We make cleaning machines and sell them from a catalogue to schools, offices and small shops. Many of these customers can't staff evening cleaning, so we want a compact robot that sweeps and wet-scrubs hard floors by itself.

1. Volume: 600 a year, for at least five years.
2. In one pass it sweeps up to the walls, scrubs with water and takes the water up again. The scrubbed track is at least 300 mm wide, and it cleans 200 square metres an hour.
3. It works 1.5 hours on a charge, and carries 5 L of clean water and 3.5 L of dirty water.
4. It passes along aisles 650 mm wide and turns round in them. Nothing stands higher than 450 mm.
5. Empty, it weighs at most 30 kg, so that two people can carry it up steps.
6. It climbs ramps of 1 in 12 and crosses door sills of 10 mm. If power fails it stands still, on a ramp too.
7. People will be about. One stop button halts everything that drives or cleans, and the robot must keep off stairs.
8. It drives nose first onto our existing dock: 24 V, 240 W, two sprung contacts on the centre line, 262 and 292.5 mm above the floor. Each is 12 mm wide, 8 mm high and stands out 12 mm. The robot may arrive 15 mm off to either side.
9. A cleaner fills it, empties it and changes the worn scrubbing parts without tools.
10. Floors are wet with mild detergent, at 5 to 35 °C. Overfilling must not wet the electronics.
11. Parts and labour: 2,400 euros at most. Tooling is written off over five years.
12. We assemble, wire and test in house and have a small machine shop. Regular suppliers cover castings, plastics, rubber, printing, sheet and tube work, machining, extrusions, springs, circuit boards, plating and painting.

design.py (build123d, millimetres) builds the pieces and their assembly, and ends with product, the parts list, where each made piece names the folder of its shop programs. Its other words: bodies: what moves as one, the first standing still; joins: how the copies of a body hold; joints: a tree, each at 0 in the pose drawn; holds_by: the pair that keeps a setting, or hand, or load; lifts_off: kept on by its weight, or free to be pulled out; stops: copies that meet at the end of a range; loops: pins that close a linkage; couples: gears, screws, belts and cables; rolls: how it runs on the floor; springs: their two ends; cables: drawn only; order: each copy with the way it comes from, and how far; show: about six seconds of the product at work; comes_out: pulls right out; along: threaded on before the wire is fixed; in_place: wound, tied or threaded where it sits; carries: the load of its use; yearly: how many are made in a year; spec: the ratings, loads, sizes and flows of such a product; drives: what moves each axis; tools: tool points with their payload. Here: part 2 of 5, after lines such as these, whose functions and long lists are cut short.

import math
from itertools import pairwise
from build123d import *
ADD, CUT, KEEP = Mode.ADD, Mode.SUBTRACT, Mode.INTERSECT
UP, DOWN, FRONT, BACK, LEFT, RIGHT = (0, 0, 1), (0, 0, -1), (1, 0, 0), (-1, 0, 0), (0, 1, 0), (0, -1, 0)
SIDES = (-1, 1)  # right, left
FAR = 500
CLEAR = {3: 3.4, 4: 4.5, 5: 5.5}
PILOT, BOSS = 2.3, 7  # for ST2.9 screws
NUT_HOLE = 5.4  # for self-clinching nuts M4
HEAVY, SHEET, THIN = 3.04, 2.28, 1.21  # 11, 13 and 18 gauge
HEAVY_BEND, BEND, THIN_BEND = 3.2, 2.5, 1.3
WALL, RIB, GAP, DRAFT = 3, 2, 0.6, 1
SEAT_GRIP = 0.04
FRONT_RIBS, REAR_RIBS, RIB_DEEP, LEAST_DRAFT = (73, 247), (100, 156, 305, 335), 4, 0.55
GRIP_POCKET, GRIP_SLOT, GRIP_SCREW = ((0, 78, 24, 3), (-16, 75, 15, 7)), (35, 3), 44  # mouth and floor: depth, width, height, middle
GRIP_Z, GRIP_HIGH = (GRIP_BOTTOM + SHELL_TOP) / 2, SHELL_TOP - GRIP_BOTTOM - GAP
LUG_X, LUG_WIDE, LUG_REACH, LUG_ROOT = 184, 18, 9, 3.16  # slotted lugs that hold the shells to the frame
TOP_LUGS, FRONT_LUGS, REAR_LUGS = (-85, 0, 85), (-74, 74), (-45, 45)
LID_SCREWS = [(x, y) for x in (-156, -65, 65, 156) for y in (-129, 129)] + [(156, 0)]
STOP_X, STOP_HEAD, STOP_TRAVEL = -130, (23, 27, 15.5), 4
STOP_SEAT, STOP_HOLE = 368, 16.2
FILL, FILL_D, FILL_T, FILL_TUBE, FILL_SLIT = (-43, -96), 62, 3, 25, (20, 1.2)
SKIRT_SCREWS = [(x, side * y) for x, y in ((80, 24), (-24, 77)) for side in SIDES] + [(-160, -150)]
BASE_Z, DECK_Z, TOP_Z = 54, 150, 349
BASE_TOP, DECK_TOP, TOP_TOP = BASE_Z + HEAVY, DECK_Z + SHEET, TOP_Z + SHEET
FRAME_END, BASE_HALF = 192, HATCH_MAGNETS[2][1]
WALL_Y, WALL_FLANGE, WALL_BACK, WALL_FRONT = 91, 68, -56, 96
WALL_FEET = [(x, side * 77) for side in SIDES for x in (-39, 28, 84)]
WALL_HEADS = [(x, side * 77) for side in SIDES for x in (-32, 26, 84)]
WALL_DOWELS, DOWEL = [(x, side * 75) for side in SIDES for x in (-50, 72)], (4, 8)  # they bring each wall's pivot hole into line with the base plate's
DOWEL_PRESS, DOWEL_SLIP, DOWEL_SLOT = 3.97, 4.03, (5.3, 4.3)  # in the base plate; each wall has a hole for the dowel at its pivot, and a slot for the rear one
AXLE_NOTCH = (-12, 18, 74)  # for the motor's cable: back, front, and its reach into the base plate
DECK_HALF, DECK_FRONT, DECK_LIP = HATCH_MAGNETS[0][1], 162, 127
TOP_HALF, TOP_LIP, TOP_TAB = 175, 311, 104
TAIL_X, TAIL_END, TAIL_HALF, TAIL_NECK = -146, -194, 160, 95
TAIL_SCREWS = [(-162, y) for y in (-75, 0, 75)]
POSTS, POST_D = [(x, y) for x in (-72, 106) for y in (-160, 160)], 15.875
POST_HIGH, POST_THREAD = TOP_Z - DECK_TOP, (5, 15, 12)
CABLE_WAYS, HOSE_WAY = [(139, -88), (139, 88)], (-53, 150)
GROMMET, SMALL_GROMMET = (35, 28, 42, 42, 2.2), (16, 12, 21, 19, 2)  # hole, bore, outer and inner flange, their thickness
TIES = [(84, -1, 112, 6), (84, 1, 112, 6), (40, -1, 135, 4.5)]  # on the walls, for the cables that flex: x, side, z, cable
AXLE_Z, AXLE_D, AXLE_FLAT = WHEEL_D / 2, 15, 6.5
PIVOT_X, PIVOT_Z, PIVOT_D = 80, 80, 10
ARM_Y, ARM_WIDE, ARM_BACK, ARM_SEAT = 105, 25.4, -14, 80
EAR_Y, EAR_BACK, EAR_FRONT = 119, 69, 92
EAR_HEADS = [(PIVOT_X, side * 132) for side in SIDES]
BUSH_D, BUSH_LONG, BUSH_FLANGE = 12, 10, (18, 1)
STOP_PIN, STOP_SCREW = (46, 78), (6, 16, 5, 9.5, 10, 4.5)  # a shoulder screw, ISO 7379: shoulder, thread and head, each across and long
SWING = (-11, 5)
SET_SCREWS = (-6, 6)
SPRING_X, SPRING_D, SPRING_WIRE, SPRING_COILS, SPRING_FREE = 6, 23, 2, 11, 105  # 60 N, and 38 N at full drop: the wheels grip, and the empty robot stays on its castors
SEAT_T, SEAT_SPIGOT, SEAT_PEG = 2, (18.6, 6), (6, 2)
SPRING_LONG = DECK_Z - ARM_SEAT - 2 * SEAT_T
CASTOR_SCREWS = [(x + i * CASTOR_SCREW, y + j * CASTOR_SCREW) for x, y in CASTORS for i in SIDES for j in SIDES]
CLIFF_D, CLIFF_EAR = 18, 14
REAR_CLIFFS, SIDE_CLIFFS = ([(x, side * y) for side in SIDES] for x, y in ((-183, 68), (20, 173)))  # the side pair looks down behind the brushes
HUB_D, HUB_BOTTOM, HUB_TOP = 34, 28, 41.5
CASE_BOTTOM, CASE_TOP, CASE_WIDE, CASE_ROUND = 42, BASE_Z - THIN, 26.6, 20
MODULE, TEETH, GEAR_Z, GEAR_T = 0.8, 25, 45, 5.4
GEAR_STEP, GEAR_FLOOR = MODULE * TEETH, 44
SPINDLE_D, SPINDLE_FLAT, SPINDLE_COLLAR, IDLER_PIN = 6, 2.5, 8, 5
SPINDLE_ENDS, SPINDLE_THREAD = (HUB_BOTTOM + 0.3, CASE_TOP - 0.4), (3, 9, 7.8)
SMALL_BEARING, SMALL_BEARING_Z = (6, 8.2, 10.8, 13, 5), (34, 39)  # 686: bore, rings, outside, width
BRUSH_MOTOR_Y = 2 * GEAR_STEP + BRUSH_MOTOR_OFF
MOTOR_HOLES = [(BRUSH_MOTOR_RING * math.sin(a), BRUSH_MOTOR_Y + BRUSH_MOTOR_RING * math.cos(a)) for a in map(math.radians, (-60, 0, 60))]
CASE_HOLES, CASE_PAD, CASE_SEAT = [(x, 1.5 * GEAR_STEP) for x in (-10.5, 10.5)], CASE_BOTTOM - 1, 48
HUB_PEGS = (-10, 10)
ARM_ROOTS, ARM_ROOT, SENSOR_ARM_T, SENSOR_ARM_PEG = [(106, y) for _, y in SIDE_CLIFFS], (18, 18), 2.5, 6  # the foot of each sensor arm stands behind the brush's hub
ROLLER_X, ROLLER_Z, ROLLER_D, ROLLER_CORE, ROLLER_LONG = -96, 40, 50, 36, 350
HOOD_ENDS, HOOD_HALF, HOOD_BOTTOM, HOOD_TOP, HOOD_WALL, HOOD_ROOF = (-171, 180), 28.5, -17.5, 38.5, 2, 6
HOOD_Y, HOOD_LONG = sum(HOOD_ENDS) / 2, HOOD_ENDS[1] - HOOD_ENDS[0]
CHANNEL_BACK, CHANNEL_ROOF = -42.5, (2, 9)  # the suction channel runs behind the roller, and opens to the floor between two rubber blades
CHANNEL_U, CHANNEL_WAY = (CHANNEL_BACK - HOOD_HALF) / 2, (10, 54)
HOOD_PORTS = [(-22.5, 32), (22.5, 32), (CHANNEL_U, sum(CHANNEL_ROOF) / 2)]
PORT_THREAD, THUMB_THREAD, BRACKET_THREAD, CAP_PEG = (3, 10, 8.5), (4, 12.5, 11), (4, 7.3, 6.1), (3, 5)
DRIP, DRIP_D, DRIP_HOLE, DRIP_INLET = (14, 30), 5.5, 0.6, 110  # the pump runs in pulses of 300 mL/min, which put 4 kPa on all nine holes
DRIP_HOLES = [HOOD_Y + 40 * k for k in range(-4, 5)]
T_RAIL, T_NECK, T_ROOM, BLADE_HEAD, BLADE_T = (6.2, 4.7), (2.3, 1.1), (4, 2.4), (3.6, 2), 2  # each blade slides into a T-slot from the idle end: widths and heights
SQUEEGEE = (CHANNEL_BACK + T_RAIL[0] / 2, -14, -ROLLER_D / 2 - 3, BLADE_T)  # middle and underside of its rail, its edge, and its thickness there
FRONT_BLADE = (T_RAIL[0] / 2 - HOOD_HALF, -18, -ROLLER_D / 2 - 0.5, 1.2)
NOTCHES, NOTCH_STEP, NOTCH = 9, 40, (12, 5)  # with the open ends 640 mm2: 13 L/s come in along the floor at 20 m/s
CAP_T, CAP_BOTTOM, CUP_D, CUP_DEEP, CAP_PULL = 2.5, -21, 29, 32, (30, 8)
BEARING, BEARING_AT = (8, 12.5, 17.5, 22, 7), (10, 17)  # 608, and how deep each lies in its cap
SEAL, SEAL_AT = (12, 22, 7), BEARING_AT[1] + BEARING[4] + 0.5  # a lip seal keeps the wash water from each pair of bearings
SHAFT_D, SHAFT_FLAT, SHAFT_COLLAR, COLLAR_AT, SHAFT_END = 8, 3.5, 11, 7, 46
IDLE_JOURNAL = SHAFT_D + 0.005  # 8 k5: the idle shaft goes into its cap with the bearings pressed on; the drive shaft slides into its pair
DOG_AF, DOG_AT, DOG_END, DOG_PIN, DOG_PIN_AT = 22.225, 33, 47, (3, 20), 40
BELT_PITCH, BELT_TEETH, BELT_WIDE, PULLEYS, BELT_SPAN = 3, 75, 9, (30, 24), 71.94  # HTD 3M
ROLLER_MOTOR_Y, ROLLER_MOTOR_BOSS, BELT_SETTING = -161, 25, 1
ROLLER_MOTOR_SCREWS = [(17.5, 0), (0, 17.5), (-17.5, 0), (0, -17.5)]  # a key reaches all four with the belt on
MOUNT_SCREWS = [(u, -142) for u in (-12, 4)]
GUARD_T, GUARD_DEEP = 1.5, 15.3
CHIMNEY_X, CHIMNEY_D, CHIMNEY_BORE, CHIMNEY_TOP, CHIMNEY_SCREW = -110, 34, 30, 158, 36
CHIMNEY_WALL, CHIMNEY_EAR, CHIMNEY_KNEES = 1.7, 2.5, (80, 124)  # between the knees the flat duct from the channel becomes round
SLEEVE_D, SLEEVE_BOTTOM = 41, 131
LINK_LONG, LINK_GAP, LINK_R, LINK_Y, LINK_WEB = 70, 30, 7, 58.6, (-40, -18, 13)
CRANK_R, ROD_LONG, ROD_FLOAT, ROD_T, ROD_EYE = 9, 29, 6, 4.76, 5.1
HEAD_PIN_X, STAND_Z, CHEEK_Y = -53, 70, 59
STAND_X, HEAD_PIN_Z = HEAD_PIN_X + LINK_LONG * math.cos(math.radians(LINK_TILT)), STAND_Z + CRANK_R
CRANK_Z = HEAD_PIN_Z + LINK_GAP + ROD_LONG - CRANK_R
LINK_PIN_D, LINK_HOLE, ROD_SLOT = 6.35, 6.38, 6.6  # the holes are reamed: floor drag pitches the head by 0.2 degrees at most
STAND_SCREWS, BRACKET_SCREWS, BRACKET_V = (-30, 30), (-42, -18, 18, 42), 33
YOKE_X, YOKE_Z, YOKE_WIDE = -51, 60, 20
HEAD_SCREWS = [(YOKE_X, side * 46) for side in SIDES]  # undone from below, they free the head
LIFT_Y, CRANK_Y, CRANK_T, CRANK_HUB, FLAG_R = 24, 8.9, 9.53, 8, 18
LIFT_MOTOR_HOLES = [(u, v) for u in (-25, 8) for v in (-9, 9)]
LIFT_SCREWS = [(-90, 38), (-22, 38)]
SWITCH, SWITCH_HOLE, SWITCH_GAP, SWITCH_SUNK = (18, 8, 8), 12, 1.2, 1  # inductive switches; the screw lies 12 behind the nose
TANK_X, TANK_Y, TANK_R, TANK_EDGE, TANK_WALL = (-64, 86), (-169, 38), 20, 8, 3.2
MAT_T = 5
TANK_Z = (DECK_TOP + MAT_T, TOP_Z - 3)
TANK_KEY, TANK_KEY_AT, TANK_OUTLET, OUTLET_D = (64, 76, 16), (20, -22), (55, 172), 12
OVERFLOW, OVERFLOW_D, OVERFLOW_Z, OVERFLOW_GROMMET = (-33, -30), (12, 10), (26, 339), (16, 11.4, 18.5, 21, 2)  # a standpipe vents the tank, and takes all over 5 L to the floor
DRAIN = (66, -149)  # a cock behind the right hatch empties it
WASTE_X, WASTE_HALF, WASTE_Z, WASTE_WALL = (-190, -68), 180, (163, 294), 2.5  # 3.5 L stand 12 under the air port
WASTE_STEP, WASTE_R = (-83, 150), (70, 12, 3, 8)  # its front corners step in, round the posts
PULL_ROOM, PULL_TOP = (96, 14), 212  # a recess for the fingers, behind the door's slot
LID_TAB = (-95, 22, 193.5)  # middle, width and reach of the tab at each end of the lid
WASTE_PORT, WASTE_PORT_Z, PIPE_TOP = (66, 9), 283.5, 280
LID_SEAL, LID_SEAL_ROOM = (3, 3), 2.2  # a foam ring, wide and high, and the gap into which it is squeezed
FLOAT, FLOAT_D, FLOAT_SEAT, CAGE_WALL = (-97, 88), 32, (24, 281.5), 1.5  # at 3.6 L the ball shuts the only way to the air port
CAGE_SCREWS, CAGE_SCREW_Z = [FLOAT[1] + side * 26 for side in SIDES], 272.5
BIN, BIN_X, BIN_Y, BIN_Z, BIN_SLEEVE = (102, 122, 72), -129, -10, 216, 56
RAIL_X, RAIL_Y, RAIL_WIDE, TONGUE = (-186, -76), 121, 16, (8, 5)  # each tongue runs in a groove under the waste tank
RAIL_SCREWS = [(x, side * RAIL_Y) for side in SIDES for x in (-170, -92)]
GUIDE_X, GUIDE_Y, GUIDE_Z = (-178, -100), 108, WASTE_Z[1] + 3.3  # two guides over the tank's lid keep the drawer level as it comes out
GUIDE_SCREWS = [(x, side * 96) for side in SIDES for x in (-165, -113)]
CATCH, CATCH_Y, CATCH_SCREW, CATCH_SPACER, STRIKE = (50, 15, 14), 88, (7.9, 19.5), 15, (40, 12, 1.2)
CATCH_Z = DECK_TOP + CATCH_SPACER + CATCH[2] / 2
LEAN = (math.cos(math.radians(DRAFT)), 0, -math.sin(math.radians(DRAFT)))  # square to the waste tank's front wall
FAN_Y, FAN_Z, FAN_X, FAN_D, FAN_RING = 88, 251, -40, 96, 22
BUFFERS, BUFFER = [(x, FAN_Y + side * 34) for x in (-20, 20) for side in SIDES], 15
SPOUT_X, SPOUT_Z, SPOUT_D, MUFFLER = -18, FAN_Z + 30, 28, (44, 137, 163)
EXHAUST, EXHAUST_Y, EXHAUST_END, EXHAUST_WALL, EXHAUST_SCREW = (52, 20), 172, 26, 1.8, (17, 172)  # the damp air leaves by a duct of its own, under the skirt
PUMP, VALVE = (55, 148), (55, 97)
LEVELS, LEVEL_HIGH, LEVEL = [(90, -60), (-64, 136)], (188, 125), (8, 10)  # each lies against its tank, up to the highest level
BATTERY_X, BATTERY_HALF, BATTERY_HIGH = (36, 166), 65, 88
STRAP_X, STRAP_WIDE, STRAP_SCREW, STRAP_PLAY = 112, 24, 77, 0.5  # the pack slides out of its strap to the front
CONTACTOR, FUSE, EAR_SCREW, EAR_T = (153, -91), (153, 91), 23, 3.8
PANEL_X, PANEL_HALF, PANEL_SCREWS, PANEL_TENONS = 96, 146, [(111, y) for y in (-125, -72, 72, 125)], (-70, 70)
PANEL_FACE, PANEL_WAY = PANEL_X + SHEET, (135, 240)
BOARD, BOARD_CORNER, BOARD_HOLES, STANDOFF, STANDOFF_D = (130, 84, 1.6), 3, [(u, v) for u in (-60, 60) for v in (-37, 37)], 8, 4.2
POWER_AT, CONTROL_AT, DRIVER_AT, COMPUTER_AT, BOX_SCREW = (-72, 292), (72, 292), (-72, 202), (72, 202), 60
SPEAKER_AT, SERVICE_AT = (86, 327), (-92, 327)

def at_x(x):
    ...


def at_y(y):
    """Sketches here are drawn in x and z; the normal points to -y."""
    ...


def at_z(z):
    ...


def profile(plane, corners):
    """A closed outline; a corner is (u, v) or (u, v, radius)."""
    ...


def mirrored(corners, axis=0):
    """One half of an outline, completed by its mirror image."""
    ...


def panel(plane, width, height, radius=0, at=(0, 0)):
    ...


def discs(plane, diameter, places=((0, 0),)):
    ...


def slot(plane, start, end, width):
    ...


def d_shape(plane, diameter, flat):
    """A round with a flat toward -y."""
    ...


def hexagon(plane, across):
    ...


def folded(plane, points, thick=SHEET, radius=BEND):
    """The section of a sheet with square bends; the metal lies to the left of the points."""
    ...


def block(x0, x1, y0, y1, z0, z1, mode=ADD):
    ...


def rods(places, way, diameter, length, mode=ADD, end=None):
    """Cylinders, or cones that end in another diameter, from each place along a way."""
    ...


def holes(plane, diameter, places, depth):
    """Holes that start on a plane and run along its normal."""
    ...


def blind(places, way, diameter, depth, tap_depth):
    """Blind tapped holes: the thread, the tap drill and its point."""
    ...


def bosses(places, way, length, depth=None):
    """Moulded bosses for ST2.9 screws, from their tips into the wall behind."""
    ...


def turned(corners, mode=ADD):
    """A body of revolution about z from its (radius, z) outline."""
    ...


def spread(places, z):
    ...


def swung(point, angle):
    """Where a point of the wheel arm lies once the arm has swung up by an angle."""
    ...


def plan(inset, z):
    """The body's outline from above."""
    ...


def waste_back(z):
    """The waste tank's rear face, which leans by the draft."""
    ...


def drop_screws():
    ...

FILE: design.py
def frame_wall(side):
    """Drawn on the left; the side picks the slots for its cable ties."""
    outer, foot, head = at_y(WALL_Y), at_z(BASE_TOP), at_z(DECK_Z - SHEET)
    extrude(folded(at_x(WALL_BACK), [(WALL_FLANGE, BASE_TOP), (WALL_Y, BASE_TOP), (WALL_Y, DECK_Z), (WALL_FLANGE, DECK_Z)]), WALL_FRONT - WALL_BACK)
    extrude(profile(outer, [(WALL_BACK - 5, 100), (WALL_BACK + 12, 112, 5), (WALL_BACK + 12, FAR), (WALL_BACK - 5, FAR)]), 30, mode=CUT)
    back, front, _ = AXLE_NOTCH
    extrude(profile(outer, [(back, 0), (front, 0), (front, AXLE_Z + 17, 6), (back, AXLE_Z + 17, 6)]), 30, mode=CUT)  # the motor's cable comes through here
    low, high = (Vector(swung(STOP_PIN, angle)) for angle in SWING)
    spare = (high - low).normalized() * 0.6
    extrude(slot(outer, low + spare, high - spare, STOP_SCREW[0] + 1.2), SHEET, mode=CUT)
    for x, z, cable in [(x, z, cable) for x, on, z, cable in TIES if on == side]:
        for way in SIDES:
            extrude(panel(outer, 6.6, 2.6, FAR, (x, z + way * (cable / 2 + 1.3))), SHEET, mode=CUT)
    holes(outer, PIVOT_D, [(PIVOT_X, PIVOT_Z)], SHEET)
    holes(foot, NUT_HOLE, WALL_FEET[3:], SHEET)
    extrude(panel(foot, *DOWEL_SLOT, FAR, WALL_DOWELS[2]), SHEET, mode=CUT)
    holes(foot, DOWEL_SLIP, WALL_DOWELS[3:], SHEET)
    holes(foot, CLEAR[3], drop_screws()[1:], SHEET)
    holes(foot, 9, SKIRT_SCREWS[3:4], SHEET)  # room for a nut of the base plate
    holes(head, NUT_HOLE, WALL_HEADS[3:], SHEET)
    holes(head, 5.5, drop_screws()[1:], SHEET)  # a driver reaches the switch's screw through here


def make_left_wall():
    with BuildPart() as wall:
        frame_wall(1)
    return wall.part


def make_right_wall():
    with BuildPart() as wall:
        frame_wall(-1)
        mirror(wall.part, Plane.XZ, mode=Mode.REPLACE)
    return wall.part


def catch_face():
    return waste_front(CATCH_Z + 5) + STRIKE[2]


def catch_screws():
    return [(catch_face() + CATCH_SCREW[0], CATCH_Y + side * CATCH_SCREW[1]) for side in SIDES]


def pump_screws():
    return [(x + way * EAR_SCREW, y) for x, y in (PUMP, VALVE) for way in SIDES]


def deck_nuts():
    return PANEL_SCREWS + BUFFERS + pump_screws() + [EXHAUST_SCREW]


def make_deck():
    under = at_z(DECK_Z)
    with BuildPart() as deck:
        extrude(profile(under, mirrored([(-190, DECK_HALF - 6, 80), (DECK_FRONT, DECK_HALF - 6, 46)], 1)), SHEET)
        extrude(folded(at_x(-92), [(DECK_HALF, DECK_LIP), (DECK_HALF, DECK_TOP), (-DECK_HALF, DECK_TOP), (-DECK_HALF, DECK_LIP)]), 184)
        fillet([e for e in deck.edges().filter_by(Axis.Y) if e.center().Z < DECK_LIP + 0.1], 5)
        holes(at_y(0), 10, [(HEAD_PIN_X, CRANK_Z + CRANK_R)], FAR)  # a driver reaches the crank pin through here
        extrude(panel(under, TANK_KEY[0] + 1, TANK_KEY[1] + 1, TANK_KEY[2], TANK_KEY_AT), SHEET, mode=CUT)
        holes(under, SLEEVE_D, [(CHIMNEY_X, 0)], SHEET)
        holes(under, GROMMET[0], CABLE_WAYS, SHEET)
        holes(under, SMALL_GROMMET[0], [HOSE_WAY], SHEET)
        holes(under, SEAT_PEG[0] + 0.2, [(SPRING_X, side * ARM_Y) for side in SIDES], SHEET)
        extrude(panel(under, EXHAUST[0] + 0.6, EXHAUST[1] + 0.6, FAR, (SPOUT_X, EXHAUST_Y)), SHEET, mode=CUT)
        holes(under, OVERFLOW_D[0] + 1, [OVERFLOW], SHEET)
        holes(under, 20, [DRAIN], SHEET)
        holes(under, CLEAR[5], POSTS, SHEET)
        holes(under, CLEAR[4], WALL_HEADS + EAR_HEADS + TAIL_SCREWS + LIFT_SCREWS + RAIL_SCREWS, SHEET)
        holes(under, CLEAR[3], LEVELS + catch_screws(), SHEET)
        holes(under, NUT_HOLE, deck_nuts(), SHEET)
    return deck.part


def tail_nuts():
    return CASTOR_SCREWS[8:] + SKIRT_SCREWS[4:] + [(-LUG_X, y) for y in REAR_LUGS]


def cliff_screws(places):
    return [(x + CLIFF_EAR, y) for x, y in places]


def make_tail_bracket():
    under = at_z(BASE_Z)
    with BuildPart() as tail:
        extrude(folded(at_y(TAIL_HALF), [(TAIL_END, BASE_Z), (TAIL_X, BASE_Z), (TAIL_X, DECK_Z), (TAIL_X - 28, DECK_Z)]), 2 * TAIL_HALF)
        extrude(plan(WALL + 2, 0), FAR, mode=KEEP)
        for side in SIDES:
            extrude(profile(at_x(TAIL_X), [(side * TAIL_HALF, BASE_Z + 14), (side * TAIL_NECK, DECK_Z - 30, 10), (side * TAIL_NECK, FAR), (side * TAIL_HALF, FAR)]), 40, dir=BACK, mode=CUT)
            extrude(panel(at_x(TAIL_X), 50, 56, 10, (side * 42, 102)), -SHEET, mode=CUT)
        fillet([e for e in tail.edges().filter_by(Axis.Z) if e.center().X < TAIL_X - 20 and e.center().Z > DECK_Z - SHEET], 5)
        holes(under, NUT_HOLE, tail_nuts(), SHEET)
        holes(under, 7, REAR_CLIFFS, SHEET)
        holes(under, 3, cliff_screws(REAR_CLIFFS), SHEET)
        holes(at_z(DECK_Z - SHEET), NUT_HOLE, TAIL_SCREWS, SHEET)
    return tail.part


def make_sensor_arm():
    """Its top lies on z = 0, under the base plate; a peg keeps it from turning."""
    tip, (across, high), under = (SIDE_CLIFFS[0][0] - ARM_ROOTS[0][0], 0), ARM_ROOT, at_z(-SENSOR_ARM_T)
    with BuildPart() as arm:
        extrude(slot(Plane.XY, (0, 0), tip, across - 2), -SENSOR_ARM_T)
        for side in SIDES:
            extrude(panel(under, -tip[0] - 22, RIB, 0, (tip[0] / 2 + 11, side * 6)), 7, dir=DOWN, taper=DRAFT)
        turned([(0, 0), (across / 2, 0), (across / 2 - 0.3, -high, 1.5), (across / 2 - 2.5, -high), (across / 2 - 2.8, -3), (0, -3)])
        rods([(0, 0, -3)], DOWN, across - 5.6, high, CUT, end=across - 5)
        rods([(SENSOR_ARM_PEG, 0, 0)], UP, 3, 2.5, end=2.8)
        bosses(spread(cliff_screws([tip]), 6), DOWN, 6, 6 + SENSOR_ARM_T)
        holes(at_z(-3), CLEAR[3], [(0, 0)], 3)
        holes(under, 7, [tip], SENSOR_ARM_T)
    return arm.part


POST = [(0, 0), (POST_D / 2 - 0.5, 0), (POST_D / 2, 0.5), (POST_D / 2, POST_HIGH - 0.5), (POST_D / 2 - 0.5, POST_HIGH), (0, POST_HIGH)]


def make_post():
    with BuildPart() as post:
        turned(POST)
        blind([(0, 0, 0)], UP, *POST_THREAD)
        blind([(0, 0, POST_HIGH)], DOWN, *POST_THREAD)
    return post.part


def top_lugs():
    return [(way * LUG_X, y) for way in SIDES for y in TOP_LUGS]


def make_top_frame():
    under = at_z(TOP_Z)
    with BuildPart() as frame:
        extrude(panel(under, 2 * FRAME_END, 2 * TOP_HALF - 11, 60), SHEET)
        extrude(folded(at_x(-TOP_TAB), [(TOP_HALF, TOP_LIP), (TOP_HALF, TOP_TOP), (-TOP_HALF, TOP_TOP), (-TOP_HALF, TOP_LIP)]), 2 * TOP_TAB)
        fillet([e for e in frame.edges().filter_by(Axis.Y) if e.center().Z < TOP_LIP + 0.1], 5)
        holes(at_y(FAR), CLEAR[4], [(side * GRIP_SCREW, GRIP_Z) for side in SIDES], 2 * FAR)
        extrude(panel(at_y(0), 13.2, 19.4, 0.5, SERVICE_AT), FAR, both=True, mode=CUT)
        extrude(panel(under, TANK_KEY[0] + 1, TANK_KEY[1] + 1, TANK_KEY[2], TANK_KEY_AT), SHEET, mode=CUT)
        for wide, long, at in ((84, 46, (-126, -57)), (84, 46, (-126, 57)), (30, 220, (128, 0)), (130, 76, (10, 78))):
            extrude(panel(under, wide, long, 12, at), SHEET, mode=CUT)
        for y in PANEL_TENONS:
            extrude(panel(under, SHEET + 0.4, 20.4, 0, (PANEL_X + SHEET / 2, y)), SHEET, mode=CUT)
        holes(under, FILL_TUBE + 4, [FILL], SHEET)
        holes(under, CLEAR[5], POSTS, SHEET)
        holes(under, CLEAR[4], GUIDE_SCREWS, SHEET)
        holes(under, STOP_HOLE + 6, [(STOP_X, 0)], SHEET)
        holes(under, NUT_HOLE, LID_SCREWS + top_lugs(), SHEET)
    return frame.part


def standoffs():
    return [(y + u, z + v) for y, z in (POWER_AT, CONTROL_AT) for u, v in BOARD_HOLES]


def box_screws():
    return [(y + side * BOX_SCREW, z) for y, z in (DRIVER_AT, COMPUTER_AT) for side in SIDES]


def make_board_panel():
    back = at_x(PANEL_X)
    with BuildPart() as plate:
        extrude(folded(at_y(PANEL_HALF), [(PANEL_X, TOP_Z - 1), (PANEL_X, DECK_TOP), (PANEL_X + 21.5, DECK_TOP)]), 2 * PANEL_HALF)
        for y in PANEL_TENONS:
            block(PANEL_X, PANEL_FACE, y - 10, y + 10, TOP_Z - 2, TOP_TOP + 1)
        holes(at_z(DECK_TOP), CLEAR[4], PANEL_SCREWS, SHEET)
        holes(back, STANDOFF_D, standoffs(), SHEET)
        holes(back, NUT_HOLE, box_screws(), SHEET)
        holes(back, SMALL_GROMMET[0], [PANEL_WAY], SHEET)
    return plate.part


def make_battery_strap():
    y, foot, top = BATTERY_HALF + STRAP_PLAY, STRAP_SCREW + 7, BASE_TOP + BATTERY_HIGH + STRAP_PLAY
    with BuildPart() as strap:
        extrude(folded(at_x(-STRAP_WIDE / 2), [(-foot, BASE_TOP), (-y, BASE_TOP), (-y, top), (y, top), (y, BASE_TOP), (foot, BASE_TOP)], THIN, THIN_BEND), STRAP_WIDE)
        holes(at_z(BASE_TOP), CLEAR[4], [(0, side * STRAP_SCREW) for side in SIDES], THIN)
    return strap.part


# Suspension

ARM_OUTLINE = [(ARM_BACK, 51, 10), (14, 51, 20), (92, 68, 10), (92, 92, 10), (66, 92, 20), (26, ARM_SEAT, 20), (ARM_BACK, ARM_SEAT, 4)]
ARM_BORES, ARM_CHAMFER = [(AXLE_D, (0, AXLE_Z)), (BUSH_D, (PIVOT_X, PIVOT_Z))], 0.5
ARM_PEG_HOLE, STOP_THREAD = (SEAT_PEG[0] + 0.2, 3), (STOP_SCREW[2], 13, 11)


def make_wheel_arm():
    face = at_y(ARM_WIDE / 2)
    with BuildPart() as arm:
        extrude(profile(face, ARM_OUTLINE), ARM_WIDE)
        for diameter, place in ARM_BORES:
            holes(face, diameter, [place], ARM_WIDE)
            for side in SIDES:
                rods([(place[0], side * ARM_WIDE / 2, place[1])], (0, -side, 0), diameter + 2 * ARM_CHAMFER, ARM_CHAMFER, CUT, end=diameter)
        for side in SIDES:  # one arm serves both sides
            blind([(STOP_PIN[0], side * ARM_WIDE / 2, STOP_PIN[1])], (0, -side, 0), *STOP_THREAD)
        rods([(ARM_BACK, y, AXLE_Z) for y in SET_SCREWS], FRONT, 5, -ARM_BACK, CUT)
        rods([(SPRING_X, 0, ARM_SEAT)], DOWN, *ARM_PEG_HOLE, CUT)
        rods([(SPRING_X, 0, ARM_SEAT - ARM_PEG_HOLE[1])], DOWN, ARM_PEG_HOLE[0], 0.3 * ARM_PEG_HOLE[0], CUT, end=0)
    return arm.part


def pin_end(diameter, grip, clip):
    """A pin's end along z, with the groove for an E-clip (DIN 6799) beyond the grip."""
    r, root, far, end = diameter / 2, clip[0] / 2, grip + clip[2] + 0.05, grip + clip[2] + 2.5
    return [(r, grip), (root, grip), (root, far), (r, far), (r, end - 0.6), (r - 0.6, end), (0, end)]


PIVOT_GRIP, LINK_GRIP = round(EAR_Y + HEAVY - WALL_Y + SHEET + 0.6, 1), round(CHEEK_Y + HEAVY + 0.4, 1)
PIVOT_CLIP, LINK_CLIP = (8, 16, 1), (5, 11, 0.7)  # groove, outside, thickness
PIVOT_PIN = [(0, -2), (6.6, -2), (7, -1.6), (7, 0), (PIVOT_D / 2 - 0.02, 0), *pin_end(PIVOT_D - 0.04, PIVOT_GRIP, PIVOT_CLIP)]
LINK_PIN = mirrored(pin_end(LINK_PIN_D, LINK_GRIP, LINK_CLIP)[::-1], 1)
SPRING_SEAT = [(0, -SEAT_PEG[1]), (SEAT_PEG[0] / 2 - 0.4, -SEAT_PEG[1]), (SEAT_PEG[0] / 2, 0.4 - SEAT_PEG[1]), (SEAT_PEG[0] / 2, 0), (SPRING_D / 2 + 0.5, 0), (SPRING_D / 2 + 0.5, SEAT_T),
               (SEAT_SPIGOT[0] / 2, SEAT_T), (SEAT_SPIGOT[0] / 2, SEAT_T + SEAT_SPIGOT[1] - 1), (SEAT_SPIGOT[0] / 2 - 1, SEAT_T + SEAT_SPIGOT[1]), (0, SEAT_T + SEAT_SPIGOT[1])]


def make_pivot_pin():
    with BuildPart() as pin:
        turned(PIVOT_PIN)
    return pin.part


def make_spring_seat():
    with BuildPart() as seat:
        turned(SPRING_SEAT)
    return seat.part


def make_wheel_spring():
    with BuildPart() as spring:
        rods([(0, 0, 0)], UP, SPRING_D, SPRING_LONG)
        rods([(0, 0, 0)], UP, SPRING_D - 2 * SPRING_WIRE, SPRING_LONG, CUT)
    return spring.part


# Side brush drive: z on the brush's axis, y inward along the arm

def case_outline(z, inset=0):
    with BuildSketch(at_z(z)) as sketch:
        with Locations((0, GEAR_STEP)):
            SlotCenterToCenter(2 * GEAR_STEP, CASE_WIDE - 2 * inset, rotation=90)
        with Locations((0, BRUSH_MOTOR_Y + 1.5)):
            Circle(CASE_ROUND - inset)
        fillet([v for v in sketch.vertices() if GEAR_STEP < v.Y < BRUSH_MOTOR_Y], 3 + inset)
    return sketch.sketch


def make_gear_case():
    high, seat = CASE_TOP - CASE_BOTTOM, SMALL_BEARING[3]
    with BuildPart() as case:
        extrude(case_outline(CASE_TOP), high, dir=DOWN, taper=DRAFT)
        extrude(case_outline(CASE_TOP, RIB), CASE_TOP - GEAR_FLOOR, dir=DOWN, taper=DRAFT, mode=CUT)
        rods([(0, 0, CASE_BOTTOM)], DOWN, seat + 5, CASE_BOTTOM - SMALL_BEARING_Z[0] + 1.4, end=seat + 4.6)
        rods([(0, GEAR_STEP, CASE_BOTTOM)], UP, 9, GEAR_Z - 0.2 - CASE_BOTTOM)
        rods([(0, GEAR_STEP, GEAR_FLOOR)], UP, IDLER_PIN, BASE_Z - 0.2 - GEAR_FLOOR, end=IDLER_PIN - 0.18)  # the cover holds its tip
        rods(spread(CASE_HOLES, CASE_TOP), DOWN, 6, high, end=6.3)
        rods(spread(CASE_HOLES, CASE_BOTTOM), DOWN, 6.3, CASE_BOTTOM - CASE_PAD, end=6.2)
        rods(spread(MOTOR_HOLES, CASE_TOP), DOWN, 8.8, high, end=9.1)
        rods([(0, 0, SMALL_BEARING_Z[0])], UP, seat - SEAT_GRIP, 12, CUT)
        holes(at_z(0), 11, [(0, 0)], FAR)
        holes(at_z(0), 7, [(0, 2 * GEAR_STEP)], FAR)
        rods(spread(CASE_HOLES + MOTOR_HOLES, CASE_TOP), DOWN, 3.5, CASE_TOP - CASE_PAD, CUT, end=3.2)
        rods(spread(MOTOR_HOLES, CASE_BOTTOM), UP, 6.2, CASE_SEAT - CASE_BOTTOM, CUT, end=6)
    return case.part


def make_gear_cover():
    with BuildPart() as cover:
        extrude(case_outline(CASE_TOP), THIN)
        holes(at_z(CASE_TOP), 3.2, CASE_HOLES + MOTOR_HOLES, THIN)
        holes(at_z(CASE_TOP), 12.3, [(0, 2 * GEAR_STEP)], THIN)
        holes(at_z(CASE_TOP), IDLER_PIN + 0.1, [(0, GEAR_STEP)], THIN)
    return cover.part


def gear_blank():
    """An involute spur gear with a tooth on +y, cored from above."""
    pitch = MODULE * TEETH / 2
    base, root, tip = pitch * math.cos(math.radians(20)), pitch - 1.25 * MODULE, pitch + MODULE
    involute = lambda r: math.sqrt(max(r * r / base / base - 1, 0)) - math.acos(min(base / r, 1))
    half = lambda r: (math.pi * MODULE / 2 - 0.08) / (2 * pitch) + involute(pitch) - involute(r)
    spot = lambda r, k, way: (r * math.sin(k * math.tau / TEETH + way * half(r)), r * math.cos(k * math.tau / TEETH + way * half(r)))
    with BuildSketch() as teeth:
        with BuildLine():
            for k in range(TEETH):
                for way in SIDES:
                    Line(spot(root, k, way), spot(base, k, way))
                    ThreePointArc(spot(base, k, way), spot(pitch, k, way), spot(tip, k, way))
                Line(spot(tip, k, -1), spot(tip, k, 1))
                Line(spot(root, k, 1), spot(root, k + 1, -1))
        make_face()
    extrude(teeth.sketch, GEAR_T)
    turned([(4.8, GEAR_T), (4.9, 2.6), (7, 2.6), (7.1, GEAR_T)], CUT)

def make_brush_gear():
    with BuildPart() as gear:
        gear_blank()
        extrude(d_shape(Plane.XY, SPINDLE_D - 0.06, SPINDLE_FLAT), GEAR_T, mode=CUT)
    return gear.part


def make_idler_gear():
    with BuildPart() as gear:
        gear_blank()
        rods([(0, 0, GEAR_T)], UP, 8.4, CASE_TOP - GEAR_Z - GEAR_T - 0.4, end=8.2)
        holes(Plane.XY, IDLER_PIN + 0.2, [(0, 0)], FAR)
    return gear.part


SPINDLE = [(0, SPINDLE_ENDS[0]), (SPINDLE_D / 2 - 0.3, SPINDLE_ENDS[0]), (SPINDLE_D / 2, SPINDLE_ENDS[0] + 0.3), (SPINDLE_D / 2, GEAR_FLOOR), (SPINDLE_COLLAR / 2, GEAR_FLOOR), (SPINDLE_COLLAR / 2, GEAR_Z),
           (SPINDLE_D / 2, GEAR_Z), (SPINDLE_D / 2, SPINDLE_ENDS[1] - 0.3), (SPINDLE_D / 2 - 0.3, SPINDLE_ENDS[1]), (0, SPINDLE_ENDS[1])]
SPINDLE_FLATS = [(SMALL_BEARING_Z[0], SPINDLE_ENDS[0]), (GEAR_Z, SPINDLE_ENDS[1])]  # from the lower bearing's underside, and from the collar, to the end


def make_brush_spindle():
    with BuildPart() as spindle:
        turned(SPINDLE)
        for low, high in SPINDLE_FLATS:
            block(-5, 5, -5, -SPINDLE_FLAT, low, high, CUT)
        blind([(0, 0, SPINDLE_ENDS[0])], UP, *SPINDLE_THREAD)
    return spindle.part


def make_brush_hub():
    r, floor = HUB_D / 2, HUB_BOTTOM + 2.5
    with BuildPart() as hub:
        turned([(0, HUB_BOTTOM), (r - 0.3, HUB_BOTTOM, 1), (r, HUB_TOP), (r - 2, HUB_TOP), (r - 2.3, floor), (4.9, floor), (4.8, SMALL_BEARING_Z[0]), (0, SMALL_BEARING_Z[0])])
        extrude(d_shape(at_z(HUB_BOTTOM), SPINDLE_D + 0.1, SPINDLE_FLAT + 0.05), 10, mode=CUT)
        rods([(x, 0, HUB_BOTTOM) for x in HUB_PEGS], DOWN, 3, 2.5, end=2.8)
    return hub.part


# Cleaning head: y on the roller's axis

def hood_section(y):
    inner, roof, (low, high), knee = HOOD_HALF - HOOD_WALL, HOOD_TOP - HOOD_ROOF, CHANNEL_ROOF, -5

    def rail(blade, wall):
        """From its wall's rear face round a blade's rail, and up to the wall's front face."""
        u, v, half = *blade[:2], T_RAIL[0] / 2
        slot_side = [(T_NECK[0] / 2, v), (T_NECK[0] / 2, v + T_NECK[1]), (T_ROOM[0] / 2, v + T_NECK[1]), (T_ROOM[0] / 2, v + T_NECK[1] + T_ROOM[1])]
        return [(wall, v), *[(u - du, z) for du, z in mirrored(slot_side)], (u + half, v), (u + half, v + T_RAIL[1]), (wall + HOOD_WALL, knee)]

    outside = [(HOOD_HALF, HOOD_BOTTOM), (HOOD_HALF, HOOD_TOP, 3), (-HOOD_HALF, HOOD_TOP, 3), (-HOOD_HALF, high), (CHANNEL_BACK, high)]
    channel = [*rail(SQUEEGEE, CHANNEL_BACK), (CHANNEL_BACK + HOOD_WALL, low), (-HOOD_HALF, low), *rail(FRONT_BLADE, -HOOD_HALF)]
    chamber = [(-inner, 23), (-18, 28, 2), (-17, roof, 1), (8, roof, 1), (9, 25.5, 2), (inner, 25.5, 4), (inner, HOOD_BOTTOM)]
    with BuildSketch(at_y(y)) as sketch:
        add(profile(Plane.XY, [*outside, *channel, *chamber]))
        with Locations(DRIP):  # the drip bar is a channel of the profile
            Circle(DRIP_D / 2, mode=CUT)
    return sketch.sketch


def chimney_screws():
    return [(CHANNEL_U, side * CHIMNEY_SCREW) for side in SIDES]


def make_hood():
    channel, (right, left) = at_z(CHANNEL_ROOF[0]), HOOD_ENDS
    with BuildPart() as hood:
        extrude(hood_section(left), HOOD_LONG)
        blind([(u, right, v) for u, v in HOOD_PORTS], LEFT, *PORT_THREAD)
        blind([(u, left, v) for u, v in HOOD_PORTS[:2]], RIGHT, *THUMB_THREAD)
        holes(at_y(left), CAP_PEG[0] + 0.2, HOOD_PORTS[2:], CAP_PEG[1] + 1)
        extrude(panel(channel, *CHANNEL_WAY, FAR, (CHANNEL_U, 0)), CHANNEL_ROOF[1] - CHANNEL_ROOF[0], mode=CUT)
        holes(channel, 4, chimney_screws(), CHANNEL_ROOF[1] - CHANNEL_ROOF[0])
        holes(at_z(HOOD_TOP - HOOD_ROOF), 4, MOUNT_SCREWS, HOOD_ROOF)
        holes(at_z(DRIP[1]), 5, [(DRIP[0], DRIP_INLET)], HOOD_TOP - DRIP[1])
        rods([(DRIP[0], y, DRIP[1]) for y in DRIP_HOLES], DOWN, DRIP_HOLE, 6, CUT)
        blind([(HOOD_HALF, y, BRACKET_V) for y in BRACKET_SCREWS], BACK, *BRACKET_THREAD)
    return hood.part


def blade_section(blade):
    u, rail, edge, thick = blade
    neck = rail + T_NECK[1]
    half = [(thick / 2, edge), (BLADE_T / 2, neck), (BLADE_HEAD[0] / 2, neck), (BLADE_HEAD[0] / 2, neck + BLADE_HEAD[1])]
    return profile(at_y(HOOD_Y + ROLLER_LONG / 2), [(u + du, v) for du, v in mirrored(half)])


def make_squeegee():
    with BuildPart() as squeegee:
        extrude(blade_section(SQUEEGEE), ROLLER_LONG)
    return squeegee.part


def make_front_blade():
    with BuildPart() as lip:
        extrude(blade_section(FRONT_BLADE), ROLLER_LONG)
        with BuildSketch(at_x(FRONT_BLADE[0])):  # water, dirt and air come in through the notches
            with Locations((HOOD_Y, -ROLLER_D / 2)), GridLocations(NOTCH_STEP, 0, NOTCHES, 1):
                RectangleRounded(NOTCH[0], 2 * NOTCH[1], 1)
        extrude(amount=BLADE_T, both=True, mode=CUT)
    return lip.part


def end_cap(floor):
    """Its outer face lies on z = 0; the cup reaches into the roller, toward -z, and the bearings are pressed in against its lip."""
    seat, lip, mouth, step = (BEARING[3] - SEAT_GRIP) / 2, BEARING_AT[0], SEAL_AT + SEAL[2], CHANNEL_ROOF[1] + 1.5
    outline = [(CHANNEL_BACK, CAP_BOTTOM, 2), (HOOD_HALF, CAP_BOTTOM, 4), (HOOD_HALF, HOOD_TOP, 3), (-HOOD_HALF, HOOD_TOP, 3), (-HOOD_HALF, step, 2), (CHANNEL_BACK, step, 2)]
    extrude(profile(Plane.XY, outline), -CAP_T)
    rods([(0, 0, 0)], DOWN, CUP_D, CUP_DEEP, end=CUP_D - 1.5)
    turned([*floor, (seat - 1.6, -lip), (seat, -lip), (seat, -mouth), (seat + 0.3, -CUP_DEEP), (0, -CUP_DEEP)], CUT)


def make_drive_cap():
    seat, lip = BEARING[3] / 2, BEARING_AT[0]
    with BuildPart() as cap:
        end_cap([(0, 0), (seat + 0.8, 0), (seat + 0.6, 2 - lip), (seat - 1.6, 2 - lip)])
        holes(at_z(-CAP_T), CLEAR[3], HOOD_PORTS, CAP_T)
    return cap.part


def make_idle_cap():
    """Two thumb screws free it; it is pulled out by its rib, through the left hatch, and the roller and the blades follow."""
    with BuildPart() as cap:
        end_cap([(0, -CAP_T), (BEARING[3] / 2 - 1.8, -CAP_T)])
        extrude(panel(Plane.XY, CAP_PULL[0], RIB, FAR), CAP_PULL[1], taper=DRAFT)
        rods(spread(HOOD_PORTS[2:], -CAP_T), DOWN, *CAP_PEG, end=CAP_PEG[0] - 0.3)
        holes(at_z(-CAP_T), CLEAR[4], HOOD_PORTS[:2], CAP_T)
        mirror(cap.part, Plane.YZ, mode=Mode.REPLACE)
    return cap.part


def shaft_outline(journal, stub=0):
    r, collar = journal / 2, -BEARING_AT[0]
    outer = [(r, -COLLAR_AT), (r, stub - 0.5), (r - 0.5, stub), (0, stub)] if stub else [(0, -COLLAR_AT)]
    return [(0, -SHAFT_END), (r - 0.5, -SHAFT_END), (r, 0.5 - SHAFT_END), (r, collar), (SHAFT_COLLAR / 2, collar), (SHAFT_COLLAR / 2, -COLLAR_AT), *outer]


SHAFT_STUB = 12.5
PULLEY_FLAT = (1 - COLLAR_AT, SHAFT_STUB)


def dog_pin_hole():
    holes(at_y(DOG_AF), DOG_PIN[0], [(0, -DOG_PIN_AT)], 2 * DOG_AF)


def make_drive_shaft():
    with BuildPart() as shaft:
        turned(shaft_outline(SHAFT_D, SHAFT_STUB))
        block(-5, 5, -5, -SHAFT_FLAT, *PULLEY_FLAT, CUT)
        dog_pin_hole()
    return shaft.part


def make_idle_shaft():
    with BuildPart() as shaft:
        turned(shaft_outline(IDLE_JOURNAL))
        dog_pin_hole()
    return shaft.part


DOG_NOSE, DOG_BORE, DOG_ROUND = BEARING_AT[1] + BEARING[4], SHAFT_D + 0.03, 26
DOG = [(0, -DOG_END), (DOG_AF / 2 - 1, -DOG_END), (DOG_ROUND / 2, 2.4 - DOG_END), (DOG_ROUND / 2, -DOG_AT), (SEAL[0] / 2, -DOG_AT), (SEAL[0] / 2, -DOG_NOSE - 0.8), (SEAL[0] / 2 - 0.4, -DOG_NOSE), (0, -DOG_NOSE)]


def make_drive_dog():
    """Its hub is the seal's track, and keeps the inner rings against the shaft's collar; a cross pin takes the torque."""
    with BuildPart() as dog:
        turned(DOG)
        extrude(hexagon(Plane.XY, DOG_AF), -DOG_END, mode=KEEP)
        holes(at_z(-DOG_END), DOG_BORE, [(0, 0)], DOG_END)
        dog_pin_hole()
    return dog.part


def make_motor_mount():
    """The motor slides up in its slots to tension the belt."""
    face = at_y(ROLLER_MOTOR_Y).shift_origin((0, ROLLER_MOTOR_Y, BELT_SPAN))
    with BuildPart() as mount:
        extrude(folded(at_x(-23), [(ROLLER_MOTOR_Y - SHEET, BELT_SPAN + 25), (ROLLER_MOTOR_Y - SHEET, HOOD_TOP), (ROLLER_MOTOR_Y + 28, HOOD_TOP)]), 46)
        fillet([e for e in mount.edges().filter_by(Axis.Y) if e.center().Z > BELT_SPAN], 12)
        extrude(slot(face, (0, -BELT_SETTING), (0, BELT_SETTING), ROLLER_MOTOR_BOSS + 0.2), SHEET, mode=CUT)
        for u, v in ROLLER_MOTOR_SCREWS[:3]:
            extrude(slot(face, (u, -v - BELT_SETTING), (u, v + BELT_SETTING), 4.2), SHEET, mode=CUT)
        holes(at_z(HOOD_TOP), CLEAR[4], MOUNT_SCREWS, SHEET)
    return mount.part


def make_belt_guard():
    radius = 17 + GUARD_T
    with BuildPart() as guard:
        extrude(slot(Plane.XY, (0, 0), (0, BELT_SPAN), 2 * radius), GUARD_DEEP)
        chamfer(guard.faces().sort_by(Axis.Z)[-1].edges(), 1)
        extrude(panel(Plane.XY, 2 * HOOD_HALF, 9, 4, (0, HOOD_PORTS[0][1])), 2)
        extrude(slot(Plane.XY, (0, 0), (0, BELT_SPAN), 2 * (radius - GUARD_T)), GUARD_DEEP - GUARD_T, mode=CUT)
        holes(Plane.XY, CLEAR[3], HOOD_PORTS[:2], 2)
    return guard.part


def chimney_body(wall=0, mode=ADD):
    """The chimney's outside, or the way through it."""
    foot, (low, high), end = ROLLER_Z + CHANNEL_ROOF[1], CHIMNEY_KNEES, CHIMNEY_BORE if wall else CHIMNEY_D
    flat = lambda z: panel(at_z(z), *[size + 2 * (CHIMNEY_WALL - wall) for size in CHANNEL_WAY], 6.2 - wall, (ROLLER_X + CHANNEL_U, 0))
    square = end - 1 if wall else end + 1
    extrude(flat(foot), low - foot, mode=mode)
    loft([flat(low), panel(at_z(high), square, square, square / 2 - 0.5, (CHIMNEY_X, 0))], ruled=True, mode=mode)
    rods([(CHIMNEY_X, 0, high)], UP, end, CHIMNEY_TOP - high, mode)


def make_chimney():
    foot, ears = at_z(ROLLER_Z + CHANNEL_ROOF[1]), [(ROLLER_X + u, y) for u, y in chimney_screws()]
    with BuildPart() as chimney:
        extrude(slot(foot, *ears, CHANNEL_WAY[0] + 2), CHIMNEY_EAR)
        chimney_body()
        chamfer(chimney.faces().sort_by(Axis.Z)[-1].edges(), 0.8)
        chimney_body(CHIMNEY_WALL, CUT)
        holes(foot, CLEAR[4], ears, CHIMNEY_EAR)
    return chimney.part


def make_duct_sleeve():
    """The chimney slides in the lower lip; the waste tank bends the upper one down, and suction presses both on."""
    r, bore, top = SLEEVE_D / 2, CHIMNEY_D / 2 + 1.5, WASTE_Z[0] + 1
    with BuildPart() as sleeve:
        turned([(bore - 1.9, SLEEVE_BOTTOM), (r - 0.5, SLEEVE_BOTTOM), (r, DECK_Z - 3), (r + 0.7, DECK_Z), (r, DECK_Z), (r, DECK_TOP), (r + 5, DECK_TOP), (r + 5, DECK_TOP + 2.5), (r + 1, DECK_TOP + 3),
                (r + 0.5, top - 4), (r + 3, top - 0.7), (r + 2.3, top), (bore, top - 4.5), (bore, SLEEVE_BOTTOM + 1.6), (bore - 1.9, SLEEVE_BOTTOM + 1)])
    return sleeve.part


# Head lift

def make_lift_link():
    back, front, top = LINK_WEB
    with BuildPart() as link:
        extrude(folded(at_x(back), [(LINK_Y, 0), (LINK_Y, top), (-LINK_Y, top), (-LINK_Y, 0)]), front - back)
        for y in (LINK_Y, SHEET - LINK_Y):
            extrude(slot(at_y(y), (0, 0), (-LINK_LONG, 0), 2 * LINK_R), SHEET)
        holes(at_y(FAR), LINK_HOLE, [(0, 0), (-LINK_LONG, 0)], 2 * FAR)
    return link.part


def link_fork(wide, bottom, pin_x, pin_z):
    """A U of sheet whose cheeks take two link pins."""
    y, top = CHEEK_Y + HEAVY, pin_z + LINK_GAP + 8
    extrude(folded(at_x(-wide / 2), [(-y, top), (-y, bottom), (y, bottom), (y, top)], HEAVY, HEAVY_BEND), wide)
    fillet([e for e in edges().filter_by(Axis.Y) if e.center().Z > top - 0.1], 7)
    holes(at_y(FAR), LINK_HOLE, [(pin_x, pin_z), (pin_x, pin_z + LINK_GAP)], 2 * FAR)


def make_link_stand():
    with BuildPart() as stand:
        link_fork(24, BASE_TOP, 0, STAND_Z)
        holes(at_z(BASE_TOP), CLEAR[4], [(0, y) for y in STAND_SCREWS], HEAVY)
    return stand.part


def make_head_yoke():
    with BuildPart() as yoke:
        link_fork(YOKE_WIDE, YOKE_Z, HEAD_PIN_X - YOKE_X, HEAD_PIN_Z)
        holes(at_z(YOKE_Z), NUT_HOLE, [(0, y) for _, y in HEAD_SCREWS], HEAVY)
    return yoke.part


def make_head_bracket():
    half, back, bottom, front = CHEEK_Y - 4, ROLLER_X + HOOD_HALF, YOKE_Z - HEAVY, YOKE_X + YOKE_WIDE / 2
    with BuildPart() as bracket:
        extrude(folded(at_y(half), [(back, ROLLER_Z + BRACKET_V + 7), (back, bottom), (front, bottom)], HEAVY, HEAVY_BEND), 2 * half)
        fillet(bracket.edges().filter_by(Axis.X).group_by(Axis.Z)[-1] + bracket.edges().filter_by(Axis.Z).group_by(Axis.X)[-1], 4)
        holes(at_x(back), CLEAR[4], [(y, ROLLER_Z + BRACKET_V) for y in BRACKET_SCREWS], HEAVY)
        holes(at_z(bottom), CLEAR[4], HEAD_SCREWS, HEAVY)
    return bracket.part


def make_link_pin():
    with BuildPart() as pin:
        turned(LINK_PIN)
    return pin.part


def limit_screws():
    return [(HEAD_PIN_X + way * (FLAG_R + SWITCH_GAP + SWITCH_HOLE), CRANK_Z) for way in SIDES]


def make_lift_bracket():
    face, back, front, bottom = at_y(LIFT_Y), LIFT_SCREWS[0][0] - 7, LIFT_SCREWS[1][0] + 8, CRANK_Z - 15
    with BuildPart() as bracket:
        extrude(folded(at_x(back), [(LIFT_Y + 22, DECK_Z), (LIFT_Y - HEAVY, DECK_Z), (LIFT_Y - HEAVY, bottom)], HEAVY, HEAVY_BEND), front - back)
        extrude(profile(face, [(HEAD_PIN_X + 15, bottom), (front, bottom), (front, CRANK_Z - 4)]), HEAVY, mode=CUT)
        holes(face, 11, [(HEAD_PIN_X, CRANK_Z)], HEAVY)
        holes(face, CLEAR[3], [(HEAD_PIN_X + u, CRANK_Z + v) for u, v in LIFT_MOTOR_HOLES], HEAVY)
        holes(face, 3, limit_screws(), HEAVY)
        holes(at_z(DECK_Z - HEAVY), NUT_HOLE, LIFT_SCREWS, HEAVY)
    return bracket.part


def make_lift_crank():
    """At each dead centre the flag on +x faces a limit switch; the rest stays out of their range."""
    with BuildPart() as crank:
        extrude(profile(Plane.XY, [(-CRANK_HUB, -CRANK_HUB, 5), (6, -CRANK_HUB, 3), (FLAG_R - 0.2, -3.5, 2), (FLAG_R - 0.2, 3.5, 2), (7, 5, 3), (6, CRANK_R + 5, 5), (-CRANK_HUB, CRANK_R + 5, 6)]), CRANK_T)
        holes(Plane.XY, 6, [(0, 0)], CRANK_T)
        holes(Plane.XY, 4, [(0, CRANK_R)], CRANK_T)
        rods([(0, 0, CRANK_T / 2)], BACK, 4, CRANK_HUB, CUT)
    return crank.part


def make_lift_rod():
    """The raised head hangs at the end of the slot; lowered, it rides in it and presses on the floor with its own 25 N."""
    with BuildPart() as rod:
        extrude(slot(Plane.XY, (0, 0), (0, -ROD_LONG), 16), ROD_T)
        holes(Plane.XY, ROD_EYE, [(0, 0)], ROD_T)
        extrude(slot(Plane.XY, (0, -ROD_LONG), (0, ROD_FLOAT - ROD_LONG), ROD_SLOT), ROD_T, mode=CUT)
    return rod.part


# Tanks and air

def tank_body(wall=0, mode=ADD):
    wide, long, middle = TANK_X[1] - TANK_X[0], TANK_Y[1] - TANK_Y[0], (sum(TANK_X) / 2, sum(TANK_Y) / 2)
    with BuildPart() as body:
        extrude(panel(at_z(TANK_Z[0] + wall), wide - 2 * wall, long - 2 * wall, TANK_R - wall, middle), TANK_Z[1] - TANK_Z[0] - 2 * wall)
        fillet(body.edges().filter_by(Plane.XY), TANK_EDGE - wall)
        with BuildPart() as key:  # it stands in windows of the deck and the top frame
            extrude(panel(at_z(DECK_Z - 4 + wall), TANK_KEY[0] - 2 * wall, TANK_KEY[1] - 2 * wall, TANK_KEY[2] - wall, TANK_KEY_AT), TOP_TOP - DECK_Z + 9 - 2 * wall)
            fillet(key.edges().filter_by(Plane.XY), 4.5 - wall)
        if wall:
            floors = [f for f in body.faces().filter_by(Plane.XY) if f.inner_wires()]
            fillet([e for f in floors for e in f.inner_wires()[0].edges()], 1.7 * wall)
    add(body.part, mode=mode)


def make_clean_tank():
    with BuildPart() as tank:
        tank_body()
        tank_body(TANK_WALL, CUT)
        holes(at_z(TANK_Z[1] - 10), FILL_TUBE, [FILL], 10)
        holes(at_y(TANK_Y[1]), OUTLET_D, [TANK_OUTLET], 6)
        holes(at_z(TANK_Z[0]), OUTLET_D, [DRAIN], 6)
        holes(at_z(TANK_Z[0]), OVERFLOW_GROMMET[0], [OVERFLOW], 6)
    return tank.part


def make_tank_mat():
    with BuildPart() as mat:
        extrude(panel(Plane.XY, TANK_X[1] - TANK_X[0] - 8, TANK_Y[1] - TANK_Y[0] - 10, TANK_R - 4, (sum(TANK_X) / 2, sum(TANK_Y) / 2)), MAT_T)
        extrude(panel(Plane.XY, TANK_KEY[0] + 1, TANK_KEY[1] + 1, TANK_KEY[2], TANK_KEY_AT), MAT_T, mode=CUT)
        holes(Plane.XY, 12, WALL_HEADS[:3] + EAR_HEADS[:1], MAT_T)
        holes(Plane.XY, 22, [OVERFLOW, DRAIN], MAT_T)
    return mat.part


def make_overflow_pipe():
    with BuildPart() as pipe:
        rods([(0, 0, 0)], UP, OVERFLOW_D[0], OVERFLOW_Z[1] - OVERFLOW_Z[0])
        holes(Plane.XY, OVERFLOW_D[1], [(0, 0)], FAR)
    return pipe.part


def waste_front(z):
    return sum(WASTE_X) - waste_back(z)


def waste_plan(inset, z):
    back, front, half, (step, waist) = WASTE_X[0] + inset, WASTE_X[1] - inset, WASTE_HALF - inset, (n - inset for n in WASTE_STEP)
    rear, cheek, hollow, nose = WASTE_R
    return profile(at_z(z), mirrored([(back, half, rear - inset), (step, half, cheek - inset), (step, waist, hollow + inset), (front, waist, nose - inset)], 1))


def waste_body(wall=0, mode=ADD):
    """The waste tank's outside, or the room in it, with the grooves for the rails and the recess for the fingers."""
    bottom, top = WASTE_Z
    with BuildPart() as body:
        extrude(waste_plan(wall, top), top - bottom - wall, dir=DOWN, taper=DRAFT)
        fillet(body.faces().sort_by(Axis.Z)[0].edges(), 3.5 - wall)
        for side in SIDES:
            extrude(panel(at_z(bottom), 2 * FAR, TONGUE[0] + 1 + 2 * wall, 0, (0, side * RAIL_Y)), TONGUE[1] + 0.5 + wall, taper=DRAFT, mode=CUT)
        extrude(panel(at_z(bottom), 2 * (PULL_ROOM[1] + wall) + 20, PULL_ROOM[0] + 2 * wall, 6 + wall, (waste_back(bottom) - 10, 0)), PULL_TOP - bottom + wall, taper=DRAFT, mode=CUT)
    add(body.part, mode=mode)


def waste_port(x):
    return panel(at_x(x), *WASTE_PORT, 3, (FAN_Y, WASTE_PORT_Z))


def cage_holes(x):
    return discs(at_x(x), 3.2, [(y, CAGE_SCREW_Z) for y in CAGE_SCREWS])


def make_waste_tank():
    bottom = WASTE_Z[0]
    with BuildPart() as tank:
        waste_body()
        waste_body(WASTE_WALL, CUT)
        foot = [(CHIMNEY_X, 0, bottom)]
        rods(foot, UP, 38.4, PIPE_TOP - bottom, end=35)
        for wide, long in ((52, RIB), (RIB, 52)):  # the dust bin stands on these
            extrude(panel(at_z(bottom + 1), wide + 0.6, long + 0.6, 0, (CHIMNEY_X, 0)), BIN_Z - bottom - 1, taper=0.6)
        rods(foot, UP, 34, PIPE_TOP - bottom, CUT, end=30.6)
        extrude(waste_port(WASTE_X[1]), -5, mode=CUT)
        extrude(cage_holes(WASTE_X[1]), -5, mode=CUT)
    return tank.part


def make_float_cage():
    """A duct over the air port, with the ball's seat in its floor, on a slotted tube."""
    bore, wide, (seat, rim), wall = FLOAT_D + 2, WASTE_PORT[0], FLOAT_SEAT, CAGE_WALL
    sill, roof, foot, back = WASTE_PORT_Z - WASTE_PORT[1] / 2, WASTE_PORT_Z + WASTE_PORT[1] / 2, WASTE_Z[0] + 8, FLOAT[0] - bore / 2
    duct = lambda grow, z: profile(at_z(z), [(0, FLOAT[1] - wide / 2 - grow), (0, FLOAT[1] + wide / 2 + grow), (back - grow, FLOAT[1] + wide / 2 + grow, 20 + grow), (back - grow, FLOAT[1] - wide / 2 - grow, 20 + grow)])
    with BuildPart() as cage:
        extrude(duct(wall, sill - wall), roof - sill + 2 * wall)
        extrude(duct(0, sill), roof - sill, mode=CUT)
        rods([(*FLOAT, foot)], UP, bore + 2 * wall, sill - foot)
        rods([(*FLOAT, sill)], UP, bore + 1, rim + 1 - sill, end=seat + 2)
        for y in CAGE_SCREWS:
            block(WASTE_X[1] - 14, 0, y - BOSS / 2, y + BOSS / 2, CAGE_SCREW_Z - BOSS / 2, sill)
        rods([(*FLOAT, foot)], UP, bore, sill - wall - foot, CUT)
        rods([(*FLOAT, sill - wall)], UP, bore, rim - sill + wall, CUT, end=seat)
        holes(at_z(rim), seat, [FLOAT], 2)
        with BuildSketch(at_z(foot + 6), at_z((foot + sill) / 2 + 4)), Locations(FLOAT):
            for angle in (0, 60, 120):
                Rectangle(bore + 6, 10, rotation=angle)
        extrude(amount=(sill - foot) / 2 - 7, mode=CUT)
        extrude(profile(at_y(0), [(waste_front(z) - WASTE_WALL, z) for z in (0, FAR)] + [(FAR, FAR), (FAR, 0)]), FAR, both=True, mode=CUT)
        rods([(waste_front(CAGE_SCREW_Z), y, CAGE_SCREW_Z) for y in CAGE_SCREWS], -Vector(LEAN), PILOT, 12, CUT)
    return cage.part


def make_float_ball():
    with BuildPart() as ball:
        Sphere(FLOAT_D / 2)
    return ball.part


def make_tank_seal():
    with BuildPart() as seal:
        extrude(waste_plan(WASTE_WALL + LID_SEAL_ROOM - LID_SEAL[0], 0), LID_SEAL[1])
        extrude(waste_plan(WASTE_WALL + LID_SEAL_ROOM, 0), LID_SEAL[1], mode=CUT)
    return seal.part


def make_tank_lid():
    spigot, (tab, wide, reach) = WASTE_WALL + LID_SEAL_ROOM, LID_TAB
    with BuildPart() as lid:
        extrude(waste_plan(-1, 0), 2.5)
        extrude(panel(Plane.XY, wide, 2 * reach, 6, (tab, 0)), 2.5)
        extrude(waste_plan(spigot, 0), LID_SEAL[1] + 1, dir=DOWN, taper=LEAST_DRAFT)
        loft([waste_plan(spigot + 2, 0), waste_plan(spigot + 1.8, -LID_SEAL[1] - 2)], ruled=True, mode=CUT)
        for y in (-135, -90, 90, 135):
            extrude(panel(Plane.XY, 76, RIB, 0, (sum(WASTE_X) / 2, y)), LID_SEAL[1] + 1, dir=DOWN, taper=DRAFT)
    return lid.part


def make_dust_bin():
    pipe = [(CHIMNEY_X - BIN_X, -BIN_Y, 0)]
    with BuildPart() as basket:
        extrude(panel(at_z(BIN[2]), *BIN[:2], 12), BIN[2], dir=DOWN, taper=DRAFT)
        extrude(panel(at_z(BIN[2]), BIN[0] - 4, BIN[1] - 4, 10), BIN[2] - 2, dir=DOWN, taper=DRAFT, mode=CUT)
        rods(pipe, UP, 41.4, BIN_SLEEVE, end=39.8)
        rods(pipe, UP, 37.4, BIN_SLEEVE, CUT, end=35.8)
        with BuildSketch():  # water drains through the slots
            with GridLocations(9, 88, 9, 2):
                SlotOverall(22, 2, rotation=90)
        extrude(amount=2, mode=CUT)
    return basket.part


RAIL_HIGH, RAIL_LONG = WASTE_Z[0] - DECK_TOP, RAIL_X[1] - RAIL_X[0]
RAIL_PILOT, RAIL_PILOTS = 2.8, [(x - sum(RAIL_X) / 2, 0) for x, _ in RAIL_SCREWS[:2]]


def rail_section():
    half, (tongue, high) = RAIL_WIDE / 2, TONGUE
    return profile(at_x(-RAIL_LONG / 2), mirrored([(half, 0), (half, RAIL_HIGH), (tongue / 2, RAIL_HIGH), (tongue / 2, RAIL_HIGH + high - 1.5), (tongue / 2 - 1.5, RAIL_HIGH + high)]))


def make_drawer_rail():
    with BuildPart() as rail:
        extrude(rail_section(), RAIL_LONG)
        holes(Plane.XY, RAIL_PILOT, RAIL_PILOTS, RAIL_HIGH + TONGUE[1])
    return rail.part


def make_drawer_guide():
    """Drawn on the left, about its middle."""
    long, screws_at = GUIDE_X[1] - GUIDE_X[0], [(x - sum(GUIDE_X) / 2, y) for x, y in GUIDE_SCREWS[2:]]
    with BuildPart() as guide:
        extrude(folded(at_x(-long / 2), [(GUIDE_Y, GUIDE_Z), (GUIDE_Y, TOP_Z), (screws_at[0][1] - 9, TOP_Z)], THIN, THIN_BEND), long)
        fillet(guide.edges().filter_by(Axis.Y).group_by(Axis.Z)[0], 4)
        holes(at_z(TOP_Z - THIN), NUT_HOLE, screws_at, THIN)
    return guide.part


def fan_screws():
    return [(i * FAN_RING, j * FAN_RING) for i in SIDES for j in SIDES]
